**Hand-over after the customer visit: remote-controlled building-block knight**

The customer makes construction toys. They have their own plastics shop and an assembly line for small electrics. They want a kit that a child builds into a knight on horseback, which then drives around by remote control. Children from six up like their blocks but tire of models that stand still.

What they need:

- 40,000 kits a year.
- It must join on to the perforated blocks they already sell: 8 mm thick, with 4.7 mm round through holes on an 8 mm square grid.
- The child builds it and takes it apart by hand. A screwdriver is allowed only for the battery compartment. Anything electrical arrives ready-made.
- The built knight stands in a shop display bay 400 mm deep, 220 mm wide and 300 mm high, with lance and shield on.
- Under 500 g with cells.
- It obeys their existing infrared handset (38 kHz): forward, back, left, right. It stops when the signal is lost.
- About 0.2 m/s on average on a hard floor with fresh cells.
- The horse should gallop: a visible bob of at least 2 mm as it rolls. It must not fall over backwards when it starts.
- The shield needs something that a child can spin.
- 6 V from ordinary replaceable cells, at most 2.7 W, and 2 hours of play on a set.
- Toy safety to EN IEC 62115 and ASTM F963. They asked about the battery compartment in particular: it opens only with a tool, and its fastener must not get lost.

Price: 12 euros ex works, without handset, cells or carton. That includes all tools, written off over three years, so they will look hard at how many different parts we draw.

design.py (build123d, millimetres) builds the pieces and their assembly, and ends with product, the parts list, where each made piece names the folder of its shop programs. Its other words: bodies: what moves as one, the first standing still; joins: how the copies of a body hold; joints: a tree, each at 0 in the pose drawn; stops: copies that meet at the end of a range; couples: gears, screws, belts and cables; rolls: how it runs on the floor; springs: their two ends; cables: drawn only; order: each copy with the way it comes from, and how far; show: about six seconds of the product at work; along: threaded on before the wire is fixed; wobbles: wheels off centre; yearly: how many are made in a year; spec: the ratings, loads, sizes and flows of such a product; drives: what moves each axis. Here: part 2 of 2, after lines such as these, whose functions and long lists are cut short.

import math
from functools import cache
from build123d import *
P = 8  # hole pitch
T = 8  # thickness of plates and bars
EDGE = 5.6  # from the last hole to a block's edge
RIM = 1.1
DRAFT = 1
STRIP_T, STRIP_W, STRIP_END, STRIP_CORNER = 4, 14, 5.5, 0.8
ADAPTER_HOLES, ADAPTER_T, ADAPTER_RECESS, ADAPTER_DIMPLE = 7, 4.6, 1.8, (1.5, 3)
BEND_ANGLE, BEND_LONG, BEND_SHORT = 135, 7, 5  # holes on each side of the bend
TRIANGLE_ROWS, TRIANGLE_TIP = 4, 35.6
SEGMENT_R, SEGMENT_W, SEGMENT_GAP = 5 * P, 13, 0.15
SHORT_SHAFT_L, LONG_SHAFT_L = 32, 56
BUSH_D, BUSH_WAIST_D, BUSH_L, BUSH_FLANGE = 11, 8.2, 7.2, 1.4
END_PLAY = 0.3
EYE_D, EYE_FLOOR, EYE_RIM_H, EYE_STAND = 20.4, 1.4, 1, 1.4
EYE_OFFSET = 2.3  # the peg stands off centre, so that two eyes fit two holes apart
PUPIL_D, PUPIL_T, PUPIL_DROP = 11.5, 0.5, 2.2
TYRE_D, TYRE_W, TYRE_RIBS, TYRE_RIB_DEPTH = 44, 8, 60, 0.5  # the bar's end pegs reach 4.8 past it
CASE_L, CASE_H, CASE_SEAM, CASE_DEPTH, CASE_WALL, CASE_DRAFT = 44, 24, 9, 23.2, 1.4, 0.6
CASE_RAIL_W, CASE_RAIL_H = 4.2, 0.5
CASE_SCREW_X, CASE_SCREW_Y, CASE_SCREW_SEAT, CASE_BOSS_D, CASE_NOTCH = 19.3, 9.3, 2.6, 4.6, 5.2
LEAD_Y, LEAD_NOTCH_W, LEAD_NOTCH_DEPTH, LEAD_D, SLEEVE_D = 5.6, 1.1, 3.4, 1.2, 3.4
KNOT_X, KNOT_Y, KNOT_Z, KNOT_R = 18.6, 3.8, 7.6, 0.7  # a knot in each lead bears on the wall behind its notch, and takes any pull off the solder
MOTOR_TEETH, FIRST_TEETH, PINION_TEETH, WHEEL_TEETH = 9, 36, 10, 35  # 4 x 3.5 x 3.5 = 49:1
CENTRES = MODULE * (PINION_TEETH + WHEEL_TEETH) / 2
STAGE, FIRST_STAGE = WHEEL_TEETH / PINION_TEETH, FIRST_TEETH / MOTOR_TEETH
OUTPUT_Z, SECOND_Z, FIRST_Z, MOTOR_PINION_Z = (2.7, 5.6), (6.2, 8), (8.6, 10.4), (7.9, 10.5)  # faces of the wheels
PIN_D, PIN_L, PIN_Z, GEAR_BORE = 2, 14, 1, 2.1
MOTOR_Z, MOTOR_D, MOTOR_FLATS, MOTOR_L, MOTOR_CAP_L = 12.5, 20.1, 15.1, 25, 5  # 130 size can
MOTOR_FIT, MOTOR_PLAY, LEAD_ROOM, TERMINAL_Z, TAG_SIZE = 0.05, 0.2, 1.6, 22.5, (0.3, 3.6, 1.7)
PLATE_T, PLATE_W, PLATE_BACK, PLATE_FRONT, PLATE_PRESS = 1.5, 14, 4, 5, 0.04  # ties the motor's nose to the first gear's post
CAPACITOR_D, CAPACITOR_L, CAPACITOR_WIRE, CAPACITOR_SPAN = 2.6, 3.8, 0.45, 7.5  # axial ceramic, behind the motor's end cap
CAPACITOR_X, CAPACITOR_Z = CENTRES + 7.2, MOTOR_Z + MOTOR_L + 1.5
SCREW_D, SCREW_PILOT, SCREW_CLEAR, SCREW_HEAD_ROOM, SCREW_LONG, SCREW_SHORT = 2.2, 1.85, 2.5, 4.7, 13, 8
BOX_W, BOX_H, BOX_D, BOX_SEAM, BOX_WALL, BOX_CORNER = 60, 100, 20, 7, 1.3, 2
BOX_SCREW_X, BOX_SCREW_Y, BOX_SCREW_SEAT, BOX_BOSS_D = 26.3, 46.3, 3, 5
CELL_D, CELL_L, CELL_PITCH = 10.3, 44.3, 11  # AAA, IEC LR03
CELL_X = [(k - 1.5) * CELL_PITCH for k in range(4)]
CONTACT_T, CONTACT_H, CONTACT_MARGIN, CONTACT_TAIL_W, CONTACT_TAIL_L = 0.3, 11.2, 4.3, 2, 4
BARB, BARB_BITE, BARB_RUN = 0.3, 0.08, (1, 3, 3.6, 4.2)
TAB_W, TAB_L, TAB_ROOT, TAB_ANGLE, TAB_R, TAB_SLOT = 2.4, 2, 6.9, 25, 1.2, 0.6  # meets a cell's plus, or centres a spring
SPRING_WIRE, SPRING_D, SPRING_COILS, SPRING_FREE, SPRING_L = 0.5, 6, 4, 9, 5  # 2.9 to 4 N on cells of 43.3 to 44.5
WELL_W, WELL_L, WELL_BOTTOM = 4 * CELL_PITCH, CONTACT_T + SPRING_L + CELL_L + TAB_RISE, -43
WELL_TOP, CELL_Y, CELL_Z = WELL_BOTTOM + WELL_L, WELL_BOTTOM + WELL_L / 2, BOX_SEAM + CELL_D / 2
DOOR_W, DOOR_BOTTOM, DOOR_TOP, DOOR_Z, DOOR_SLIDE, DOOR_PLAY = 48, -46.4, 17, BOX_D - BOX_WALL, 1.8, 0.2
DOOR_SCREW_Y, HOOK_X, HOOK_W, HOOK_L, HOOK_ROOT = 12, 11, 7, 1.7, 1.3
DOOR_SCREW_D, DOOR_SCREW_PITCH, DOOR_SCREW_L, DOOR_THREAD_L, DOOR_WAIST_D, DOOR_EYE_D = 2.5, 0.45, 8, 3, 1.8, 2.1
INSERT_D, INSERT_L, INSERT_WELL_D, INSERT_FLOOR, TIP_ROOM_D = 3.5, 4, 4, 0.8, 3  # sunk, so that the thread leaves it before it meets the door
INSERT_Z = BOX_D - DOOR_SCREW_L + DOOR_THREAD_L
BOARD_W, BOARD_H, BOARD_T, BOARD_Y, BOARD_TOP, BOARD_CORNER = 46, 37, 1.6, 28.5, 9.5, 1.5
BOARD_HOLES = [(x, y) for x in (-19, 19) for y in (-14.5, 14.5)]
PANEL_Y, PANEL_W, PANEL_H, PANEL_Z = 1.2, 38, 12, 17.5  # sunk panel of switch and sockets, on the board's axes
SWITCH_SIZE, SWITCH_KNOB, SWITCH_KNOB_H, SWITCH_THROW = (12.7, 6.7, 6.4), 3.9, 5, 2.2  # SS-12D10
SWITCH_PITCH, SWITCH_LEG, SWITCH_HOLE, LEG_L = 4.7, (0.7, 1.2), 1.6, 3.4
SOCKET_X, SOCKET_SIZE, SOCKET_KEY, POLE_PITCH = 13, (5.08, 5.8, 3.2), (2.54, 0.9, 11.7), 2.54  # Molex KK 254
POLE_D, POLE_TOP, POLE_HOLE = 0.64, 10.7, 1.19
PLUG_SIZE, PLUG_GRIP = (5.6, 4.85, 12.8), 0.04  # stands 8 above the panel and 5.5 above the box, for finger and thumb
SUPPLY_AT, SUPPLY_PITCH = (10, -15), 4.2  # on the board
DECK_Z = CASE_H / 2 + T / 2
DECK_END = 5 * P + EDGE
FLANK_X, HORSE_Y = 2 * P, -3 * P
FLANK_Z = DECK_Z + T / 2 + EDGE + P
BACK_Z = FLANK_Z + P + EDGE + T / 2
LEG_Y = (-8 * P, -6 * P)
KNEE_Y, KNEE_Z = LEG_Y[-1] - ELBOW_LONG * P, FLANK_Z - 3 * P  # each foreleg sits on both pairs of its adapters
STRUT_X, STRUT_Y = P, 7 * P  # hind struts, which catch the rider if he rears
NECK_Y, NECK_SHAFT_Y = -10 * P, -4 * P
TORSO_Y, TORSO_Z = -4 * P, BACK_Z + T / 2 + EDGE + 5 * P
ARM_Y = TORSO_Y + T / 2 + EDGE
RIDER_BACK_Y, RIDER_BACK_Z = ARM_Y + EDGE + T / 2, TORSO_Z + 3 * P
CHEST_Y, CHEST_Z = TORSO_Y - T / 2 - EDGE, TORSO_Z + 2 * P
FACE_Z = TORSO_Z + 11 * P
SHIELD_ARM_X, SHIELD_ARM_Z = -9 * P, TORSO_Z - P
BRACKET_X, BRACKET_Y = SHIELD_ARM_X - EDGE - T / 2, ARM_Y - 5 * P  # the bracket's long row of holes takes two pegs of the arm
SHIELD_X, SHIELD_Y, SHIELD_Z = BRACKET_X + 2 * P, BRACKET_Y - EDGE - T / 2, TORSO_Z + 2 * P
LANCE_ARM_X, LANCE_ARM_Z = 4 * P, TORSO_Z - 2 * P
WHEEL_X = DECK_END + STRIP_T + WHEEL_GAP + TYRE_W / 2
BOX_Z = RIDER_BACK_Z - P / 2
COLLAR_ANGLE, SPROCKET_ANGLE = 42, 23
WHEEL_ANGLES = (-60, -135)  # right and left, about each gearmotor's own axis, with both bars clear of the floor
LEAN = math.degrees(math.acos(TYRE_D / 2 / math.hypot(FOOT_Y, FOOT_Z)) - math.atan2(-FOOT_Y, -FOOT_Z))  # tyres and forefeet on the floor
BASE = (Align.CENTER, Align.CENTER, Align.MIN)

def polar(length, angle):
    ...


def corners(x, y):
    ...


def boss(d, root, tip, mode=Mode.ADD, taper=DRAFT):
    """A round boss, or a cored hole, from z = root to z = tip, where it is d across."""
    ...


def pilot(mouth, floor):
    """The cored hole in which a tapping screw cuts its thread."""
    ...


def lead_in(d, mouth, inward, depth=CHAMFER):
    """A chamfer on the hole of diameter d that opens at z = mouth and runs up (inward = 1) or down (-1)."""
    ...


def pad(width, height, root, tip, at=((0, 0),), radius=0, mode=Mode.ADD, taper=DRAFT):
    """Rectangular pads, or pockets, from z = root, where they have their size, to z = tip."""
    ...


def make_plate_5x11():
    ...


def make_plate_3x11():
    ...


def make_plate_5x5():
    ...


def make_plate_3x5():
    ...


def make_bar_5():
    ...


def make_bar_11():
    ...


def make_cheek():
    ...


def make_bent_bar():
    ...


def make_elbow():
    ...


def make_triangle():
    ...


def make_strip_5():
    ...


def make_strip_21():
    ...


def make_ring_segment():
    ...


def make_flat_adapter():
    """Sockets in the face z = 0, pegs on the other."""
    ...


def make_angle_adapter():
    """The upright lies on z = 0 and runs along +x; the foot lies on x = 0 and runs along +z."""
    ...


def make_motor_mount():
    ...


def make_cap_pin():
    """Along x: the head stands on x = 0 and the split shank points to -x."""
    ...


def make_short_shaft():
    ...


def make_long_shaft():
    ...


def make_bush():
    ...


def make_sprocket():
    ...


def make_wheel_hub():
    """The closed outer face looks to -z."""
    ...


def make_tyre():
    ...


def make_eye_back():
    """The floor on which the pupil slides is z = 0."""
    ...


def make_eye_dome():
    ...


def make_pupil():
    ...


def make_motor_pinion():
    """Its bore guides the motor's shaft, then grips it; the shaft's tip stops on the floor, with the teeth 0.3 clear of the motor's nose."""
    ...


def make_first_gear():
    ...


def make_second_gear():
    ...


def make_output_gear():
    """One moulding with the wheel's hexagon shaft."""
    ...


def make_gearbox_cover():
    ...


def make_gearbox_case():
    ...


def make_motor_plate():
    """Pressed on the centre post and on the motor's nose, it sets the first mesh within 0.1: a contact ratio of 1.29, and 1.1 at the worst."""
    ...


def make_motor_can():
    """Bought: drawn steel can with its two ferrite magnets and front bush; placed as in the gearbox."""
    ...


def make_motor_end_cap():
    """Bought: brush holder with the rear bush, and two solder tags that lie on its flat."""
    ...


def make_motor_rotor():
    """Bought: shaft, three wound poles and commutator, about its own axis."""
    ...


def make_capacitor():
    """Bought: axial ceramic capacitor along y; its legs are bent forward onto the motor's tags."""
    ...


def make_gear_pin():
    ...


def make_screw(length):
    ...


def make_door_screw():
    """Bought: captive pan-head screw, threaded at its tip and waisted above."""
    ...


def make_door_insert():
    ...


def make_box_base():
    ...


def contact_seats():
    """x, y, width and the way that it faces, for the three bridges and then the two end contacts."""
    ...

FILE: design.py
def lid_openings():
    """Width, height and middle of each opening in the lid, and the two faces of the wall that it pierces."""
    panel, y = (PANEL_Z - BOX_WALL, PANEL_Z), BOARD_Y + PANEL_Y
    hook_room = WELL_BOTTOM - DOOR_BOTTOM + DOOR_PLAY
    return [(SWITCH_KNOB + SWITCH_THROW + 0.8, SWITCH_KNOB + 0.6, (0, y), panel),
            *[(PLUG_SIZE[0] + 0.8, SOCKET_SIZE[1] + 0.8, (side * SOCKET_X, y), panel) for side in (-1, 1)],
            *[(CONTACT_TAIL_W + 0.6, 1, (x, WELL_TOP - 0.5), (BOX_SEAM - BOX_WALL, BOX_SEAM)) for x in CELL_X[::3]],
            *[(HOOK_W + 0.6, hook_room + 0.2, (side * HOOK_X, WELL_BOTTOM - hook_room / 2 + 0.1), (DOOR_Z - BOX_WALL, DOOR_Z + DOOR_PLAY)) for side in (-1, 1)]]


def make_box_lid():
    flare = (DOOR_Z - BOX_SEAM) * math.tan(math.radians(DRAFT))
    rebate_l = DOOR_TOP + DOOR_SLIDE - DOOR_BOTTOM + 2 * DOOR_PLAY
    rebate_y = DOOR_BOTTOM - DOOR_PLAY + rebate_l / 2
    with BuildPart() as part:
        pad(BOX_W, BOX_H, BOX_SEAM, BOX_D, radius=BOX_CORNER)
        pad(BOX_W - 2 * BOX_WALL, BOX_H - 2 * BOX_WALL, BOX_SEAM, DOOR_Z, radius=1, mode=Mode.SUBTRACT)
        # battery well, and the rebate of its door
        pad(DOOR_W + 2 * BOX_WALL, rebate_l + 2 * BOX_WALL + 1, DOOR_Z, DOOR_Z - BOX_WALL, [(0, rebate_y - 0.5)], taper=0)
        pad(HOOK_W + 0.6, 2 * (HOOK_L + DOOR_PLAY), DOOR_Z + DOOR_PLAY, DOOR_Z - BOX_WALL, [(side * HOOK_X, DOOR_BOTTOM) for side in (-1, 1)], mode=Mode.SUBTRACT, taper=0)
        pad(WELL_W + 2 * (BOX_WALL + flare), WELL_L + 2 * (BOX_WALL + flare), DOOR_Z, BOX_SEAM - BOX_WALL, [(0, CELL_Y)])
        pad(DOOR_W + 2 * DOOR_PLAY, rebate_l, BOX_D, DOOR_Z, [(0, rebate_y)], 1, Mode.SUBTRACT, taper=0)
        pad(WELL_W + 2 * flare, WELL_L + 2 * flare, DOOR_Z, BOX_SEAM, [(0, CELL_Y)], mode=Mode.SUBTRACT)
        pad(1.2, CELL_L - 10, BOX_SEAM, BOX_SEAM + 2.8, [(k * CELL_PITCH, CELL_Y) for k in (-1, 0, 1)])
        # guides whose slots hold the contacts
        guides = [(0, WELL_BOTTOM), (-CELL_PITCH, WELL_TOP), (CELL_PITCH, WELL_TOP)]
        pad(4.6, 3, BOX_SEAM, BOX_SEAM + 7, guides, taper=0.5)
        pad(3, 3, BOX_SEAM, BOX_SEAM + 7, [(side * (WELL_W / 2 - 0.8), y) for side in (-1, 1) for y in (WELL_BOTTOM, WELL_TOP)], taper=0.5)
        for x, y, width, way in contact_seats():
            pad(width - BARB_BITE, CONTACT_T + 0.1, BOX_SEAM, DOOR_Z, [(x, y + way * (CONTACT_T + 0.1) / 2)], mode=Mode.SUBTRACT, taper=0)
        # sunk panel
        pad(PANEL_W + 2 * BOX_WALL, PANEL_H + 2 * BOX_WALL, DOOR_Z, PANEL_Z - BOX_WALL, [(0, BOARD_Y + PANEL_Y)], 3)
        pad(PANEL_W, PANEL_H, BOX_D, PANEL_Z, [(0, BOARD_Y + PANEL_Y)], 1.5, Mode.SUBTRACT)
        # bosses for base, board and door
        with Locations(*corners(BOX_SCREW_X, BOX_SCREW_Y)):
            boss(BOX_BOSS_D, DOOR_Z, BOX_SEAM)
            pilot(BOX_SEAM, DOOR_Z - 0.5)
        with Locations(*[(x, BOARD_Y + y) for x, y in BOARD_HOLES]):
            boss(BOX_BOSS_D - 0.4, DOOR_Z, BOARD_TOP)
            pilot(BOARD_TOP, DOOR_Z - 0.5)
        with Locations((0, DOOR_SCREW_Y + DOOR_SLIDE)):  # room for the loosened screw's tip as the door slides
            boss(TIP_ROOM_D + 2 * RIM, DOOR_Z, INSERT_Z - INSERT_FLOOR)
        with Locations((0, DOOR_SCREW_Y)):
            boss(2 * INSERT_D, DOOR_Z, INSERT_Z - INSERT_L - INSERT_FLOOR)
            boss(INSERT_WELL_D, DOOR_Z, INSERT_Z, Mode.SUBTRACT)
            boss(INSERT_D, INSERT_Z, INSERT_Z - INSERT_L, Mode.SUBTRACT, taper=0)
        with Locations((0, DOOR_SCREW_Y + DOOR_SLIDE)):
            boss(TIP_ROOM_D, DOOR_Z, INSERT_Z, Mode.SUBTRACT)
        for width, height, at, faces in lid_openings():
            pad(width, height, *faces, [at], mode=Mode.SUBTRACT, taper=0)
    return part.part


def make_battery_door():
    with BuildPart() as part:
        pad(DOOR_W, DOOR_TOP - DOOR_BOTTOM, DOOR_Z, BOX_D, [(0, (DOOR_TOP + DOOR_BOTTOM) / 2)], 1)
        pad(HOOK_W, HOOK_L + HOOK_ROOT, DOOR_Z, DOOR_Z - 1.3, [(side * HOOK_X, DOOR_BOTTOM + (HOOK_ROOT - HOOK_L) / 2) for side in (-1, 1)])
        pad(WELL_W - 2, 1.2, DOOR_Z, CELL_Z + CELL_D / 2 + 0.3, [(0, CELL_Y + side * 12) for side in (-1, 1)])  # ribs over the cells
        pad(16, 1.2, BOX_D, BOX_D - 0.4, [(0, DOOR_BOTTOM + 6 + 2.5 * k) for k in range(3)], mode=Mode.SUBTRACT)  # thumb grip
        with Locations((0, DOOR_SCREW_Y)):
            boss(DOOR_EYE_D, DOOR_Z, BOX_D, Mode.SUBTRACT, taper=0)
            lead_in(DOOR_EYE_D, BOX_D, -1)
    return part.part


TAB_FLAT = TAB_L + math.radians(TAB_ANGLE) * (TAB_R + CONTACT_T / 2)


def tab_slot(y):
    """The U that frees a tab in the flat, where x runs up from the floor of the well."""
    tip, root, inner, outer = TAB_ROOT - TAB_FLAT, TAB_ROOT + 0.4, TAB_W / 2, TAB_W / 2 + TAB_SLOT
    return [(root, y + outer), (tip - TAB_SLOT, y + outer), (tip - TAB_SLOT, y - outer), (root, y - outer),
            (root, y - inner), (tip, y - inner), (tip, y + inner), (root, y + inner)]


def contact_outline(tabs, tail):
    half = tabs[-1] + CONTACT_MARGIN - BARB
    side = [(0, half), *zip(BARB_RUN, (half, half + BARB, half + BARB, half)), (CONTACT_H, half)]
    lug = [(0, CONTACT_TAIL_W / 2), (-CONTACT_TAIL_L, CONTACT_TAIL_W / 2), (-CONTACT_TAIL_L, -CONTACT_TAIL_W / 2), (0, -CONTACT_TAIL_W / 2)]
    return [*[(x, -y) for x, y in side], *side[::-1], *(lug if tail else [])]


BRIDGE_TABS, END_TABS, CONTACT_CORNER = (-CELL_PITCH / 2, CELL_PITCH / 2), (0,), 0.25


def contact(tabs, tail):
    with BuildSketch() as blank:
        Polygon(*contact_outline(tabs, tail), align=None)
        fillet(blank.vertices(), CONTACT_CORNER)
        for y in tabs:
            Polygon(*tab_slot(y), align=None, mode=Mode.SUBTRACT)
            with Locations((TAB_ROOT, y)):
                Rectangle(TAB_FLAT + TAB_SLOT / 2, TAB_W + TAB_SLOT, align=(Align.MAX, Align.CENTER), mode=Mode.SUBTRACT)
    extrude(blank.sketch, amount=CONTACT_T)
    centre, run = Vector(TAB_ROOT, CONTACT_T + TAB_R), Vector(polar(TAB_L, 180 - TAB_ANGLE))
    inner, outer = ([centre + Vector(polar(r, -90 - TAB_ANGLE * k / 2)) for k in range(3)] for r in (TAB_R, TAB_R + CONTACT_T))
    for y in tabs:
        with BuildSketch(Plane.XZ.offset(-y)) as side:
            with BuildLine():
                ThreePointArc(*inner)
                Polyline(inner[-1], inner[-1] + run, outer[-1] + run, outer[-1])
                ThreePointArc(*outer[::-1])
                Line(outer[0], inner[0])
            make_face()
        extrude(side.sketch, amount=TAB_W / 2, both=True)


def make_bridge_contact():
    with BuildPart() as part:
        contact(BRIDGE_TABS, tail=False)
    return part.part


def make_end_contact():
    with BuildPart() as part:
        contact(END_TABS, tail=True)
    return part.part


def make_cell_spring():
    with BuildPart() as part:
        Cylinder(SPRING_D / 2, SPRING_L, align=BASE)
        Cylinder(SPRING_D / 2 - SPRING_WIRE, SPRING_L, align=BASE, mode=Mode.SUBTRACT)
    return part.part


SWITCH_LEGS = [(k * SWITCH_PITCH, 0) for k in (-1, 0, 1)]
POLES = [(k * POLE_PITCH / 2, 0) for k in (-1, 1)]


def make_control_board():
    with BuildPart() as part:
        pad(BOARD_W, BOARD_H, 0, BOARD_T, radius=BOARD_CORNER, taper=0)
        with Locations(*BOARD_HOLES):
            Hole(SCREW_CLEAR / 2)
        with Locations(*[(x, PANEL_Y) for x, _ in SWITCH_LEGS]):
            Hole(SWITCH_HOLE / 2)
        with Locations(*[(side * SOCKET_X + x, PANEL_Y) for side in (-1, 1) for x, _ in POLES]):
            Hole(POLE_HOLE / 2)
    return part.part


def make_switch_case():
    length, width, height = SWITCH_SIZE
    with BuildPart() as part:
        Box(length, width, height, align=BASE)
        pad(length - 1, width - 1, 2, height - 0.4, mode=Mode.SUBTRACT, taper=0)
        pad(SWITCH_KNOB + SWITCH_THROW, SWITCH_KNOB + 0.1, 2, height, mode=Mode.SUBTRACT, taper=0)
        pad(*SWITCH_LEG, 0, -LEG_L, SWITCH_LEGS, taper=0)
    return part.part


def make_switch_slider():
    length, width, height = SWITCH_SIZE
    with BuildPart() as part:
        pad(length - 1.4 - SWITCH_THROW, width - 1.1, 2.05, height - 0.45, taper=0)
        pad(SWITCH_KNOB, SWITCH_KNOB, 2.05, height + SWITCH_KNOB_H, taper=0)
    return part.part


def make_motor_socket():
    """Bought: two pins in a base, and the wall that keys the plug."""
    with BuildPart() as part:
        Box(*SOCKET_SIZE, align=BASE)
        with Locations((0, (SOCKET_KEY[1] - SOCKET_SIZE[1]) / 2)):
            Box(*SOCKET_KEY, align=BASE)
        pad(POLE_D, POLE_D, -LEG_L, POLE_TOP, POLES, taper=0)
    return part.part


def make_motor_plug():
    """Bought: crimp housing, whose contacts grip the pins and whose two ribs pass either side of the socket's wall."""
    length, width, height = PLUG_SIZE
    with BuildPart() as part:
        with Locations((0, (SOCKET_SIZE[1] - width) / 2)):
            Box(length, width, height, align=BASE)
        pad(1, 2, 0, height / 2, [(side * (length - 1) / 2, 1 - SOCKET_SIZE[1] / 2) for side in (-1, 1)], taper=0)
        pad(POLE_D - PLUG_GRIP, POLE_D - PLUG_GRIP, 0, POLE_TOP - SOCKET_SIZE[2] + 1, POLES, mode=Mode.SUBTRACT, taper=0)
    return part.part


def make_cell():
    with BuildPart() as part:
        Cylinder(CELL_D / 2, CELL_L - 1.2, align=BASE)
        chamfer(part.edges().filter_by(GeomType.CIRCLE), 0.4)
        boss(3.7, 0, CELL_L, taper=0)
    return part.part


# ---- Places

X, Y, Z = Vector(1, 0, 0), Vector(0, 1, 0), Vector(0, 0, 1)
STANCE = Pos(0, 0, TYRE_D / 2) * Rot(-LEAN, 0, 0)
SIDES = (-1, 1)  # the rider's right, then his left
OUT_FORWARD = (X - Y).normalized()


def at(origin, x_dir, z_dir):
    return STANCE * Location(Plane(origin, x_dir, z_dir))


def point(place, *xyz):
    return [round(v, 3) for v in (place * Pos(*xyz)).position]


def way(place, vector):
    return [round(v, 6) for v in (place * Pos(vector)).position - place.position]


GEARMOTORS = [at((side * DECK_END, 0, 0), -Y, -side * X) for side in SIDES]
WHEELS = [place * Rot(0, 0, angle) for place, angle in zip(GEARMOTORS, WHEEL_ANGLES)]
HUBS = [place * Pos(0, 0, DECK_END - WHEEL_X) for place in WHEELS]
FIRST_ANGLES = [STAGE ** 2 * angle + 180 / PINION_TEETH for angle in WHEEL_ANGLES]
SECOND_GEARS = [place * Pos(-CENTRES, 0, 0) * Rot(0, 0, -STAGE * angle) for place, angle in zip(GEARMOTORS, WHEEL_ANGLES)]
FIRST_GEARS = [place * Rot(0, 0, angle) for place, angle in zip(GEARMOTORS, FIRST_ANGLES)]
ROTORS = [place * Pos(CENTRES, 0, 0) * Rot(0, 0, -FIRST_STAGE * angle) for place, angle in zip(GEARMOTORS, FIRST_ANGLES)]
HORSE_NECK = at((0, NECK_Y, FLANK_Z + P), Y, X)
HORSE_HEAD = HORSE_NECK * Rot(0, 0, BEND_ANGLE) * Location(Plane((BEND_SHORT * P + EDGE + T / 2, 0, 0), -Y, X))
FACE = at((0, TORSO_Y, FACE_Z), X, -Y)
SHIELD = at((SHIELD_X, SHIELD_Y, SHIELD_Z), X, -Y)
SPROCKET = SHIELD * Rot(0, 0, SPROCKET_ANGLE)
LANCE_ARM = at((LANCE_ARM_X, ARM_Y, LANCE_ARM_Z), OUT_FORWARD, -Z)
LANCE = LANCE_ARM * Pos(8 * P, 0, -T - 2 * EDGE) * Rot(0, 0, 180 - BEND_ANGLE)  # x runs to the tip
CONTROL_BOX = at((0, RIDER_BACK_Y + T / 2, BOX_Z), -X, Y)
BOARD = CONTROL_BOX * Pos(0, BOARD_Y, BOARD_TOP)
EYE_SEAT = Pos(0, EYE_OFFSET, T / 2 + EYE_STAND + EYE_FLOOR)
EYES = [FACE * Pos(side * 2 * P, P, 0) * EYE_SEAT for side in SIDES] + [HORSE_HEAD * Pos(P, -side * P, 0) * Rot(0, 0, 90 + side * 90) * EYE_SEAT for side in SIDES]
PUPIL_FALLS = [-90, -90, 180, 0]
CONTACTS = [CONTROL_BOX * Location(Plane((x, y, BOX_SEAM), Z, facing * Y)) for x, y, _, facing in contact_seats()]
CELL_SEATS = [CONTROL_BOX * Pos(x, CELL_Y, CELL_Z) * Rot(90 * (-1) ** k, 0, 0) * Pos(0, 0, CONTACT_T - WELL_L / 2) for k, x in enumerate(CELL_X)]  # z runs to plus
CHEST_FRONT = CHEST_Y - EDGE - ADAPTER_T

if __name__ == "__main__":
    plate_5x11, plate_3x11, bar_5, bar_11, bent_bar, elbow = make_plate_5x11(), make_plate_3x11(), make_bar_5(), make_bar_11(), make_bent_bar(), make_elbow()
    triangle, cheek, flat_adapter, angle_adapter = make_triangle(), make_cheek(), make_flat_adapter(), make_angle_adapter()
    strip_5, strip_21, ring_segment, cap_pin, bush = make_strip_5(), make_strip_21(), make_ring_segment(), make_cap_pin(), make_bush()
    eye_back, eye_dome, pupil = make_eye_back(), make_eye_dome(), make_pupil()
    motor_mount, wheel_hub, tyre, gearbox_case, gearbox_cover = make_motor_mount(), make_wheel_hub(), make_tyre(), make_gearbox_case(), make_gearbox_cover()
    motor_can, motor_end_cap, motor_rotor, capacitor, gear_pin = make_motor_can(), make_motor_end_cap(), make_motor_rotor(), make_capacitor(), make_gear_pin()
    motor_pinion, first_gear, second_gear, output_gear = make_motor_pinion(), make_first_gear(), make_second_gear(), make_output_gear()
    long_screw, short_screw, cell, motor_socket, motor_plug = make_screw(SCREW_LONG), make_screw(SCREW_SHORT), make_cell(), make_motor_socket(), make_motor_plug()
    motor_plate, bridge_contact, end_contact, cell_spring = make_motor_plate(), make_bridge_contact(), make_end_contact(), make_cell_spring()
    head_down = Rot(180, 0, 0)
    assembly = Compound(children=[
        # deck and drives
        at((0, 0, DECK_Z), X, Z) * plate_5x11,  # Plate 5x11-1
        *[place * gearbox_case for place in GEARMOTORS],  # Gearbox case
        *[place * gearbox_cover for place in GEARMOTORS],  # Gearbox cover
        *[place * motor_can for place in GEARMOTORS],  # Motor can
        *[place * motor_end_cap for place in GEARMOTORS],  # Motor end cap
        *[place * motor_rotor for place in ROTORS],  # Motor rotor
        *[place * Pos(CAPACITOR_X, 0, CAPACITOR_Z) * capacitor for place in GEARMOTORS],  # Suppression capacitor
        *[place * Pos(0, 0, MOTOR_Z - PLATE_T / 2) * motor_plate for place in GEARMOTORS],  # Motor plate
        *[place * motor_pinion for place in ROTORS],  # Motor pinion
        *[place * Pos(x, 0, PIN_Z) * gear_pin for place in GEARMOTORS for x in (0, -CENTRES)],  # Gear pin
        *[place * first_gear for place in FIRST_GEARS],  # First gear
        *[place * second_gear for place in SECOND_GEARS],  # Second gear
        *[place * output_gear for place in WHEELS],  # Output gear
        *[place * Pos(x, y, CASE_SCREW_SEAT) * head_down * long_screw for place in GEARMOTORS for x, y in corners(CASE_SCREW_X, CASE_SCREW_Y)],  # Case screw
        *[at((side * (DECK_END + STRIP_T / 2), 0, 0), side * Y, side * X) * motor_mount for side in SIDES],  # Motor mount
        *[place * wheel_hub for place in HUBS],  # Wheel hub
        *[place * tyre for place in HUBS],  # Tyre
        *[place * Location(Plane((-P, 0, -TYRE_W / 2 - EDGE), Y, -X)) * bar_5 for place in HUBS],  # Bar 5
        *[at((side * STRUT_X, STRUT_Y, FLANK_Z - P), -Y, X) * elbow for side in SIDES],  # Elbow
        # horse
        at((0, HORSE_Y, BACK_Z), Y, Z) * plate_5x11,  # Plate 5x11-2
        *[at((side * FLANK_X, HORSE_Y, FLANK_Z), -Y, -X) * plate_3x11 for side in SIDES],  # Plate 3x11
        *[at((side * FLANK_X, KNEE_Y, KNEE_Z), Y, -X) * elbow for side in SIDES],  # Elbow
        *[at((side * FLANK_X + face * (T / 2 + ADAPTER_T), y, FLANK_Z - 2 * P), Z, -face * X) * flat_adapter for side in SIDES for face in (side, -side) for y in LEG_Y],  # Flat adapter
        *[at((side * (FLANK_X + T / 2), 0, DECK_Z + T / 2), Z, side * X) * angle_adapter for side in SIDES],  # Angle adapter
        HORSE_NECK * bent_bar,  # Bent bar-1
        at((0, NECK_SHAFT_Y, FLANK_Z + P), X, Z) * make_long_shaft(),  # Long shaft-1
        *[at((side * (FLANK_X + T / 2 + END_PLAY + BUSH_L / 2), NECK_SHAFT_Y, FLANK_Z + P), Y, side * X) * bush for side in SIDES],  # Bush
        HORSE_HEAD * make_plate_3x5(),  # Plate 3x5-1
        *[HORSE_HEAD * Location(Plane((0, -side * P, -T / 2 - EDGE), X, -Y)) * cheek for side in SIDES],  # Cheek
        # rider
        at((0, TORSO_Y, TORSO_Z), -Z, -Y) * plate_5x11,  # Plate 5x11-3
        at((0, RIDER_BACK_Y, RIDER_BACK_Z), -Z, Y) * plate_5x11,  # Plate 5x11-4
        *[at((side * 2 * P, TORSO_Y - T / 2, BACK_Z + T / 2), Z, -Y) * angle_adapter for side in SIDES],  # Angle adapter
        *[at((side * P, ARM_Y, TORSO_Z + 6 * P), Z, X) * bar_11 for side in SIDES],  # Bar 11
        *[at((0, CHEST_Y, CHEST_Z + side * 3 * P), X, -Z) * bar_5 for side in SIDES],  # Bar 5
        *[at((k * 2 * P, CHEST_Y - EDGE, CHEST_Z), Z, -Y) * Rot(0, 0, 180) * flat_adapter for k in (-1, 0, 1)],  # Flat adapter
        *[at((side * 2 * P, CHEST_FRONT - STRIP_T / 2, CHEST_Z + 3 * P), side * X, -side * Y) * Rot(0, 0, COLLAR_ANGLE) * Pos(P, 0, 0) * strip_5 for side in SIDES],  # Strip 5
        at((0, TORSO_Y, FACE_Z), -Z, Y) * make_plate_5x5(),  # Plate 5x5-1
        FACE * Pos(0, 2 * P + EDGE + STRIP_T / 2, 0) * Rot(90, 0, 0) * strip_5,  # Strip 5-3
        FACE * Pos(0, 2 * P + EDGE + STRIP_T + TRIANGLE_ROWS * P / math.sqrt(2), 0) * Rot(0, 0, -135) * triangle,  # Triangle-1
        FACE * Pos(0, -2 * P, T / 2) * Rot(0, -90, 0) * cap_pin,  # Cap pin-1
        *[place * eye_back for place in EYES],  # Eye back
        *[place * Pos(polar(PUPIL_DROP, fall)) * pupil for place, fall in zip(EYES, PUPIL_FALLS)],  # Pupil
        *[place * eye_dome for place in EYES],  # Eye dome
        # shield
        at((SHIELD_ARM_X, ARM_Y, SHIELD_ARM_Z), X, -Z) * elbow,  # Elbow-5
        at((BRACKET_X, BRACKET_Y, SHIELD_ARM_Z), Z, -X) * triangle,  # Triangle-2
        at((SHIELD_X, SHIELD_Y, SHIELD_Z), -Z, Y) * plate_5x11,  # Plate 5x11-5
        *[SHIELD * Pos(0, 0, T / 2 + STRIP_T / 2) * Rot(0, 0, 90 * k) * ring_segment for k in range(4)],  # Ring segment
        *[SHIELD * Pos(x, y, T / 2 + STRIP_T) * Rot(0, -90, 0) * cap_pin for x, y in ((P, SEGMENT_R), (-P, SEGMENT_R), (-P, -SEGMENT_R), (P, -SEGMENT_R))],  # Cap pin
        SPROCKET * Location(Plane((0, 0, 1.5 * T + END_PLAY + BUSH_L - SHORT_SHAFT_L / 2), Z, -Y)) * make_short_shaft(),  # Short shaft-1
        SPROCKET * Pos(0, 0, T + END_PLAY) * head_down * make_sprocket(),  # Sprocket-1
        *[SPROCKET * Pos(0, 0, z) * bush for z in (1.5 * T + END_PLAY + BUSH_L / 2, -T / 2 - END_PLAY - BUSH_L / 2)],  # Bush
        # lance
        LANCE_ARM * bent_bar,  # Bent bar-2
        LANCE_ARM * Location(Plane((5 * P, 0, -T / 2 - EDGE), X, -Y)) * bar_5,  # Bar 5-5
        LANCE * bent_bar,  # Bent bar-3
        *[LANCE * Pos(12 * P, side * (EDGE + STRIP_T / 2), 0) * Rot(90, 0, 0) * strip_21 for side in SIDES],  # Strip 21
        LANCE * Pos(22 * P, 0, 0) * bar_11,  # Bar 11-3
        # control box
        CONTROL_BOX * make_box_base(),  # Control box base-1
        CONTROL_BOX * make_box_lid(),  # Control box lid-1
        *[CONTROL_BOX * Pos(x, y, BOX_SCREW_SEAT) * head_down * long_screw for x, y in corners(BOX_SCREW_X, BOX_SCREW_Y)],  # Case screw
        *[place * bridge_contact for place in CONTACTS[:3]],  # Bridge contact
        *[place * end_contact for place in CONTACTS[3:]],  # End contact
        *[place * cell_spring for place in CELL_SEATS],  # Cell spring
        *[place * Pos(0, 0, SPRING_L) * cell for place in CELL_SEATS],  # Battery cell
        CONTROL_BOX * make_battery_door(),  # Battery door-1
        CONTROL_BOX * Pos(0, DOOR_SCREW_Y, BOX_D) * make_door_screw(),  # Door screw-1
        CONTROL_BOX * Pos(0, DOOR_SCREW_Y, INSERT_Z) * make_door_insert(),  # Door insert-1
        BOARD * Pos(0, 0, -BOARD_T) * make_control_board(),  # Control board-1
        *[BOARD * Pos(x, y, -BOARD_T) * head_down * short_screw for x, y in BOARD_HOLES],  # Board screw
        BOARD * Pos(0, PANEL_Y, 0) * make_switch_case(),  # Power switch-1
        BOARD * Pos(SWITCH_THROW / 2, PANEL_Y, 0) * make_switch_slider(),  # Switch slider-1
        *[BOARD * Pos(-side * SOCKET_X, PANEL_Y, 0) * motor_socket for side in SIDES],  # Motor socket
        *[BOARD * Pos(-side * SOCKET_X, PANEL_Y, SOCKET_SIZE[2]) * motor_plug for side in SIDES],  # Motor plug
    ])

# ---- Product

GREY, TURQUOISE, ORANGE, GREEN = "#6f777a plastic", "#45c2d0 plastic", "#f0562d plastic", "#3fa846 plastic"
BLUE, YELLOW, PURPLE, WHITE = "#1c6ad0 plastic", "#f5ab2e plastic", "#9b2f96 plastic", "#f0f0f2 plastic"
BLACK, PALE, SMOKED = "#1b1c1f plastic", "#b7bbbd plastic", "#4b423d plastic"
ACETAL, SPRING_STRIP = "acetal (POM)", "stainless spring steel 301"
MOTOR = "brushed DC motor, 130 size, 6 V 5000 rpm 0.26 W, stall 2 mN m at 0.22 A"
SWITCH = "slide switch SS-12D10, SPDT, 12.7 x 6.7, 2 A"


def made(name, finish, material="ABS", **more):
    return {name: {"folder": name.lower().replace(" ", "_"), "material": material, "finish": finish, **more}}


pieces = {
    **made("Plate 5x11", GREY), **made("Plate 3x11", TURQUOISE), **made("Plate 5x5", ORANGE), **made("Plate 3x5", GREEN),
    **made("Bar 5", BLUE), **made("Bar 11", YELLOW), **made("Bent bar", YELLOW), **made("Elbow", BLUE),
    **made("Triangle", PURPLE), **made("Cheek", PURPLE), **made("Flat adapter", TURQUOISE), **made("Angle adapter", BLUE),
    **made("Strip 5", WHITE), **made("Strip 21", WHITE), **made("Ring segment", WHITE), **made("Motor mount", GREEN),
    **made("Cap pin", BLACK), **made("Short shaft", BLACK, ACETAL), **made("Long shaft", BLACK, ACETAL), **made("Bush", WHITE),
    **made("Sprocket", PALE), **made("Wheel hub", PALE), **made("Tyre", "black rubber", "TPE"),
    **made("Eye back", WHITE), **made("Eye dome", "clear"),
    **made("Pupil", BLACK, "PVC", rattles=True),
    **made("Gearbox case", BLACK), **made("Gearbox cover", BLACK), **made("Motor plate", BLACK), **made("Motor pinion", WHITE, ACETAL),
    **made("First gear", WHITE, ACETAL), **made("Second gear", WHITE, ACETAL), **made("Output gear", WHITE, ACETAL),
    **made("Control box base", SMOKED), **made("Control box lid", SMOKED), **made("Battery door", SMOKED),
    **made("Bridge contact", "nickel", SPRING_STRIP), **made("End contact", "nickel", SPRING_STRIP), **made("Cell spring", "nickel", "spring steel"),
    **made("Control board", "green plastic", "FR4"),
    "Motor can": {"bought": MOTOR, "material": "steel", "finish": "zinc steel", "grams": 10},
    "Motor end cap": {"bought": MOTOR, "material": "PA6", "finish": "yellow plastic", "grams": 1.5},
    "Motor rotor": {"bought": MOTOR, "material": "steel", "finish": "copper", "grams": 5.5},
    "Suppression capacitor": {"bought": f"ceramic capacitor 100 nF 50 V, axial, {CAPACITOR_D} x {CAPACITOR_L}", "finish": "yellow plastic", "grams": 0.1},
    "Gear pin": {"bought": f"ISO2338 {PIN_D}x{PIN_L}"},
    "Case screw": {"bought": f"TAPPING {SCREW_D}x{SCREW_LONG}", "finish": "blackened steel"},
    "Board screw": {"bought": f"TAPPING {SCREW_D}x{SCREW_SHORT}"},
    "Door screw": {"bought": f"captive pan-head screw M{DOOR_SCREW_D} x {DOOR_SCREW_L}, waisted, cross recess", "material": "steel", "finish": "zinc steel", "grams": 0.4,
                   "threads": [{"male": True, "d": DOOR_SCREW_D, "pitch": DOOR_SCREW_PITCH, "from": [0, 0, DOOR_THREAD_L - DOOR_SCREW_L], "to": [0, 0, -DOOR_SCREW_L]}]},
    "Door insert": {"bought": f"INSERT M{DOOR_SCREW_D}x{INSERT_L}"},
    "Battery cell": {"bought": "CELL AAA", "grams": 11.5},
    "Power switch": {"bought": SWITCH, "material": "steel", "finish": "nickel", "grams": 1.4},
    "Switch slider": {"bought": SWITCH, "material": "PA6", "finish": BLACK, "grams": 0.3},
    "Motor socket": {"bought": "Molex KK 254 socket 22-27-2021, 2 poles, friction lock, 2.5 A", "material": "PA6", "finish": WHITE, "grams": 0.2},
    "Motor plug": {"bought": "Molex KK 254 plug 22-01-3027 with crimped contacts, 2.5 A", "material": "PA6", "finish": WHITE, "grams": 0.4},
}


def copies(name, *numbers):
    return [f"{name}-{n}" for n in numbers]


def pressed(host, *guests):
    return [[host, guest, "press"] for guest in guests]


def put(names, place, vector, travel):
    return {"put": [names] if isinstance(names, str) else names, "from": way(place, vector), "travel": travel}


def group(name, first, *steps):
    return {"group": name, "steps": [{"put": [first] if isinstance(first, str) else first}, *steps]}


def lead(finish, *stations, d=LEAD_D):
    return {"d": d, "finish": finish, "through": [["frame", point(place, *xyz), way(place, heading.normalized())] for place, xyz, heading in stations]}


def knot(place, side):
    """The stations of an overhand knot that lies inside the gearbox's front wall, with both ends toward the seam."""
    def strand(t):
        return Vector(KNOT_X, side * KNOT_Y, KNOT_Z) + KNOT_R * Vector(math.sin(3 * t), -side * (math.sin(t) + 2 * math.sin(2 * t)), 2 * math.cos(2 * t) - math.cos(t))
    return [(place, tuple(strand(t)), strand(t + 0.01) - strand(t)) for t in map(math.radians, range(210, 511, 50))]


DECK, HORSE_BACK, TORSO, RIDER_BACK, SHIELD_PLATE = copies("Plate 5x11", 1, 2, 3, 4, 5)

bodies = {
    "frame": [DECK],
    "sprocket": ["Sprocket-1", "Short shaft-1", "Bush-3", "Bush-4"],
    "cross shaft": ["Long shaft-1", "Bush-1", "Bush-2"],
    "switch slider": ["Switch slider-1"],
}
joints, couples, drives, joins, cables, order = [], [], [], [], [], []

# The electrics. Rails: VM, 6 V from four AAA cells through the 2 A switch, a 0.5 A resettable fuse and polarity MOSFET, 0.45 A with both motors stalled;
# 3.3 V at 10 mA from the board's regulator, for the controller and the 38 kHz receiver.
# Each motor hangs on a MOSFET H-bridge of its own (4 A), the right one by Motor plug-1, the left one by Motor plug-2; leads are 0.14 mm2, 2 A.
# Both gearmotors are wired alike: the red lead runs from pin 2 of the plug to the motor's plus tag, and with red on plus the wheel turns clockwise, seen from outside.
# Only the controller reverses the left one: forward is red on plus at the right socket, and red on minus at the left.
# The receiver sits on the board and looks up through the smoked shell, which passes infrared. There are no brakes or encoders. The power switch cuts both drives.
for n, side, hand, gearmotor in zip((1, 2), SIDES, ("right", "left"), GEARMOTORS):
    case, cover, can, end_cap, rotor, pinion, first, second, output, hub, mount, flank, angle, foreleg = (f"{name}-{n + skip}" for name, skip in (
        ("Gearbox case", 0), ("Gearbox cover", 0), ("Motor can", 0), ("Motor end cap", 0), ("Motor rotor", 0), ("Motor pinion", 0), ("First gear", 0),
        ("Second gear", 0), ("Output gear", 0), ("Wheel hub", 0), ("Motor mount", 0), ("Plate 3x11", 0), ("Angle adapter", 0), ("Elbow", 2)))
    pins, outer, inner = copies("Gear pin", 2 * n - 1, 2 * n), copies("Flat adapter", 4 * n - 3, 4 * n - 2), copies("Flat adapter", 4 * n - 1, 4 * n)
    plate = f"Motor plate-{n}"
    train = [(f"{hand} wheel", 0, [output, hub, f"Tyre-{n}", f"Bar 5-{n}"]), (f"{hand} second gear", -CENTRES, [second]),
             (f"{hand} first gear", 0, [first]), (f"{hand} rotor", CENTRES, [rotor, pinion])]
    for name, x, members in train:
        bodies[name] = members
        joints.append({"name": name, "type": "hinge", "on": "frame", "moves": name, "at": point(gearmotor, x, 0, SECOND_Z[0]), "axis": [1, 0, 0]})
    for (slow, _, _), (fast, _, _), ratio, pair in zip(train, train[1:], (STAGE, STAGE, FIRST_STAGE), ([second, output], [first, second], [pinion, first])):
        couples.append({"follows": fast, "drive": slow, "ratio": -ratio, "between": pair})
    drives.append({"joint": f"{hand} wheel", "by": [can, rotor], "rated": 0.025, "peak": 0.07, "speed": 600, "brake": False})
    joins += [*pressed(case, *pins), *pressed(plate, case, can), *pressed(rotor, pinion), [f"Suppression capacitor-{n}", end_cap, "solder"], *pressed(cover, DECK, mount),
              *pressed(DECK, mount, f"Elbow-{n}", flank, angle), *pressed(hub, output, f"Tyre-{n}", f"Bar 5-{n}"),
              *pressed(flank, HORSE_BACK, angle, *outer, *inner), *pressed(foreleg, *outer, *inner)]
    order += [
        group(f"{hand} motor", [can, end_cap, rotor], put(pinion, gearmotor, -Z, 12), put(f"Suppression capacitor-{n}", gearmotor, X, 6)),
        group(f"{hand} gearmotor", case, put(pins, gearmotor, -Z, 20), put(f"@{hand} motor", gearmotor, -Z, 42), put(plate, gearmotor, -Z, 14),
              put(first, gearmotor, -Z, 14), put(second, gearmotor, -Z, 14), put(output, gearmotor, -Z, 10), put(cover, gearmotor, -Z, 36),
              put(copies("Case screw", *range(4 * n - 3, 4 * n + 1)), gearmotor, -Z, 40)),
        group(f"{hand} road wheel", hub, put(f"Tyre-{n}", gearmotor, -Z, 12), put(f"Bar 5-{n}", gearmotor, -Z, 8)),
        group(f"{hand} side", flank, put(inner, STANCE, -side * X, 8), put(foreleg, STANCE, side * X, 12), put(outer, STANCE, side * X, 8), put(angle, STANCE, side * X, 8)),
    ]
    # The leads run from the motor's tags through their knots, out at the case's front and, in a clear sleeve, back between the motors and up to the plug.
    sleeve = [(STANCE, Vector(side * 29, -31, -2), Vector(-side, -0.1, -0.5)), (STANCE, Vector(side * 13, -30, -9), Vector(-side, 0.4, -0.3)),
              (STANCE, Vector(side * 2, -17, -10), Y), (STANCE, Vector(side * 2, 18, -9), Y), (STANCE, Vector(side * 2, 32, 8), Z), (STANCE, Vector(side * 2, 32, BACK_Z), Z),
              (BOARD, Vector(-side * SOCKET_X, PANEL_Y - 16, 28), Y)]
    cables.append(lead("clear", *sleeve, d=SLEEVE_D))
    for colour, pole in (("red", 1), ("black", -1)):
        y, duct, plug_x, plug_top = -pole * LEAD_Y, CENTRES + (MOTOR_FLATS + LEAD_ROOM) / 2 - 0.05, -side * SOCKET_X + pole * POLE_PITCH / 2, SOCKET_SIZE[2] + PLUG_SIZE[2]
        beside = [-side * Z] * 2 + [-X] * 4 + [X]  # where the red lead lies in the sleeve
        cables.append(lead(f"{colour} plastic", (gearmotor, (duct, y, MOTOR_Z + TERMINAL_Z - 0.2), -Z), (gearmotor, (duct, y / 2, MOTOR_Z), -Z), *knot(gearmotor, -pole),
                           (gearmotor, (CASE_L / 2 - CASE_WALL, y, CASE_SEAM + 2), X), (gearmotor, (CASE_L / 2 + CASE_RAIL_H, y, CASE_SEAM + 2), X),
                           *[(place, tuple(middle + pole * SLEEVE_D / 4 * aside), heading) for (place, middle, heading), aside in zip(sleeve, beside)],
                           (BOARD, (plug_x, PANEL_Y, plug_top + 4), -Z), (BOARD, (plug_x, PANEL_Y, plug_top), -Z)))
for colour, x, pole in (("black", CELL_X[0], -1), ("red", CELL_X[-1], 1)):  # from the end contacts to the board's supply pads
    tail, land = Vector(x, WELL_TOP, BOX_SEAM - CONTACT_TAIL_L + 0.3), (SUPPLY_AT[0] + pole * SUPPLY_PITCH / 2, SUPPLY_AT[1], -BOARD_T)
    cables.append(lead(f"{colour} plastic", (CONTROL_BOX, tuple(tail), Vector(land[0], BOARD_Y + land[1], tail.Z) - tail), (BOARD, land, Z + 0.3 * Y)))

joints += [
    {"name": "sprocket", "type": "hinge", "on": "frame", "moves": "sprocket", "at": point(SHIELD, 0, 0, 0), "axis": way(SHIELD, Z)},
    # The cross shaft only ties the horse's flanks and neck together, but nothing keeps it from turning.
    {"name": "cross shaft", "type": "hinge", "on": "frame", "moves": "cross shaft", "at": point(STANCE, 0, NECK_SHAFT_Y, FLANK_Z + P), "axis": [1, 0, 0]},
    {"name": "power switch", "type": "slide", "on": "frame", "moves": "switch slider", "at": point(BOARD, 0, PANEL_Y, SWITCH_SIZE[2]), "axis": way(BOARD, X),
     "range": [-SWITCH_THROW, 0], "holds_by": ["Switch slider-1", "Power switch-1"]},
]
stops = [{"joint": "power switch", "at": end, "between": ["Switch slider-1", "Power switch-1"]} for end in (-SWITCH_THROW, 0)]

SPRUNG = ["End contact-1", "Bridge contact-1", "Bridge contact-3", "Bridge contact-2"]  # at each cell's minus
springs = [{"copy": f"Cell spring-{n}", "from": ["frame", point(place, 0, 0, 0)], "to": ["frame", point(place, 0, 0, SPRING_L)]} for n, place in enumerate(CELL_SEATS, 1)]

joins += [
    *[[name, f"Cell spring-{n}", "solder"] for n, name in enumerate(SPRUNG, 1)],
    *pressed(HORSE_BACK, "Bent bar-1", TORSO, "Angle adapter-3", "Angle adapter-4"), *pressed("Long shaft-1", "Bush-1", "Bush-2"),
    *pressed("Plate 3x5-1", "Bent bar-1", "Cheek-1", "Cheek-2", "Eye back-3", "Eye back-4"),
    *pressed(TORSO, "Angle adapter-3", "Angle adapter-4", "Bar 11-1", "Bar 11-2", "Bar 5-3", "Bar 5-4", "Elbow-5", "Bent bar-2"),
    *pressed(RIDER_BACK, "Bar 11-1", "Bar 11-2", "Elbow-5", "Bent bar-2", "Control box base-1"),
    *[pair for bar in ("Bar 5-3", "Bar 5-4") for pair in pressed(bar, *copies("Flat adapter", 9, 10, 11))],
    *pressed("Flat adapter-9", "Strip 5-1"), *pressed("Flat adapter-11", "Strip 5-2"),
    *pressed("Plate 5x5-1", "Bar 11-1", "Bar 11-2", "Strip 5-3", "Cap pin-1", "Eye back-1", "Eye back-2"), *pressed("Strip 5-3", "Triangle-1"),
    *[[f"Eye back-{n}", f"Eye dome-{n}", "weld"] for n in (1, 2, 3, 4)],
    # The shield's bracket sits on two pegs of its arm, and has three in the shield.
    *pressed("Triangle-2", "Elbow-5", SHIELD_PLATE), *[pair for n in (1, 2, 3, 4) for pair in pressed(f"Cap pin-{n + 1}", f"Ring segment-{n}", SHIELD_PLATE)],
    *pressed("Short shaft-1", "Sprocket-1", "Bush-3", "Bush-4"),
    # The lance's spacer has three pegs in the arm and two in the lance, all in tight holes.
    *pressed("Bar 5-5", "Bent bar-2", "Bent bar-3"), *pressed("Bent bar-3", "Strip 21-1", "Strip 21-2"), *pressed("Bar 11-3", "Strip 21-1", "Strip 21-2"),
    *pressed("Control box lid-1", "Door insert-1", *copies("Bridge contact", 1, 2, 3), *copies("End contact", 1, 2)),
    *[["Control board-1", part, "solder"] for part in ("Power switch-1", "Motor socket-1", "Motor socket-2")],
    *[[f"Motor socket-{n}", f"Motor plug-{n}", "press"] for n in (1, 2)],
]

order += [
    *[group(f"eye {n}", f"Eye back-{n}", put(f"Pupil-{n}", place, Z, 5), put(f"Eye dome-{n}", place, Z, 6)) for n, place in enumerate(EYES, 1)],
    group("board", "Control board-1", put(["Power switch-1", "Switch slider-1"], BOARD, Z, 8), put(copies("Motor socket", 1, 2), BOARD, Z, 8)),
    *[group(f"sprung contact {n}", name, put(f"Cell spring-{n}", place, Z, 4)) for n, (name, place) in enumerate(zip(SPRUNG, CELL_SEATS), 1)],
    group("control box", "Control box lid-1", put("Door insert-1", BOARD, Z, 12), *[put(f"@sprung contact {n}", BOARD, Z, 20) for n in (1, 2, 3, 4)],
          put("End contact-2", BOARD, Z, 20), put("@board", BOARD, -Z, 18), put(copies("Board screw", 1, 2, 3, 4), BOARD, -Z, 15), put("Control box base-1", BOARD, -Z, 12), put(copies("Case screw", 9, 10, 11, 12), BOARD, -Z, 22)),
    group("horse's head", "Plate 3x5-1", put(copies("Cheek", 1, 2), HORSE_HEAD, -Z, 8), put("@eye 3", HORSE_HEAD, Z, 8), put("@eye 4", HORSE_HEAD, Z, 8)),
    group("horse", HORSE_BACK, put("@right side", STANCE, -Z, 12), put("@left side", STANCE, -Z, 12), put("Bent bar-1", STANCE, -Z, 110),
          put("Long shaft-1", STANCE, X, 80), put("Bush-1", STANCE, -X, 30), put("Bush-2", STANCE, X, 30), put("@horse's head", HORSE_HEAD, Z, 25)),
    group("rider's head", "Plate 5x5-1", put("Strip 5-3", STANCE, Z, 8), put("Triangle-1", STANCE, Z, 8), put("@eye 1", FACE, Z, 8), put("@eye 2", FACE, Z, 8), put("Cap pin-1", FACE, Z, 16)),
    group("rider", TORSO, put(copies("Bar 11", 1, 2), STANCE, Y, 8), put("Elbow-5", STANCE, Y, 50), put("Bent bar-2", STANCE, Y, 60), put(RIDER_BACK, STANCE, Y, 8),
          put(copies("Angle adapter", 3, 4), STANCE, -Y, 8), put(copies("Bar 5", 3, 4), STANCE, -Y, 8), put(copies("Flat adapter", 9, 10, 11), STANCE, -Y, 8),
          put(copies("Strip 5", 1, 2), STANCE, -Y, 8), put("@rider's head", STANCE, -Y, 12)),
    group("spindle", "Short shaft-1", put("Bush-3", SHIELD, Z, 12), put("Sprocket-1", SHIELD, -Z, 30)),
    group("shield", SHIELD_PLATE, *[put(f"Ring segment-{n}", SHIELD, Z, 8) for n in (1, 2, 3, 4)], put(copies("Cap pin", 2, 3, 4, 5), SHIELD, Z, 16),
          put("@spindle", SHIELD, Z, 26), put("Bush-4", SHIELD, -Z, 12), put("Triangle-2", SHIELD, -Z, 8)),
    group("lance", "Bent bar-3", put("Strip 21-1", LANCE, -Y, 8), put("Bar 11-3", LANCE, Y, 8), put("Strip 21-2", LANCE, Y, 8), put("Bar 5-5", STANCE, -Z, 10)),
    {"put": [DECK]}, put("@right gearmotor", STANCE, -Z, 10), put("@left gearmotor", STANCE, -Z, 10),
    put("Motor mount-1", STANCE, -X, 25), put("Motor mount-2", STANCE, X, 25), put("@right road wheel", STANCE, -X, 22), put("@left road wheel", STANCE, X, 22),
    put(copies("Elbow", 1, 2), STANCE, Z, 45), put("@horse", STANCE, Z, 60), put("@rider", STANCE, Z, 60), put("@control box", STANCE, Y, 40),
    put("@shield", STANCE, -X, 70), put("@lance", STANCE, Z, 15), put(copies("Motor plug", 1, 2), BOARD, Z, 15),
    put(copies("Battery cell", 1, 2, 3, 4), BOARD, Z, 20),
    {"put": ["Battery door-1"], "path": [way(BOARD, DOOR_SLIDE * Y), way(BOARD, 15 * Z)]}, put("Door screw-1", BOARD, Z, 12),
]

product = {
    "name": "Building block knight robot, remote-controlled toy",
    "yearly": 40000,
    "pieces": pieces, "bodies": bodies, "joins": joins, "joints": joints, "stops": stops, "couples": couples, "drives": drives, "springs": springs, "cables": cables, "order": order,
    "rolls": {"along": [0, -1, 0], "wheels": [["right wheel", "Tyre-1", "Bar 5-1"], ["left wheel", "Tyre-2", "Bar 5-2"]], "wobbles": True},
    "show": [{"move": {"roll": 330}, "seconds": 2.3}, {"move": {"sprocket": 360}, "seconds": 1.2}, {"move": {"roll": 0}, "seconds": 2.3}],
    "spec": {"grams": 400, "volts": 6, "watts": 2.7, "run_hours": 2, "use": "toy"},
}
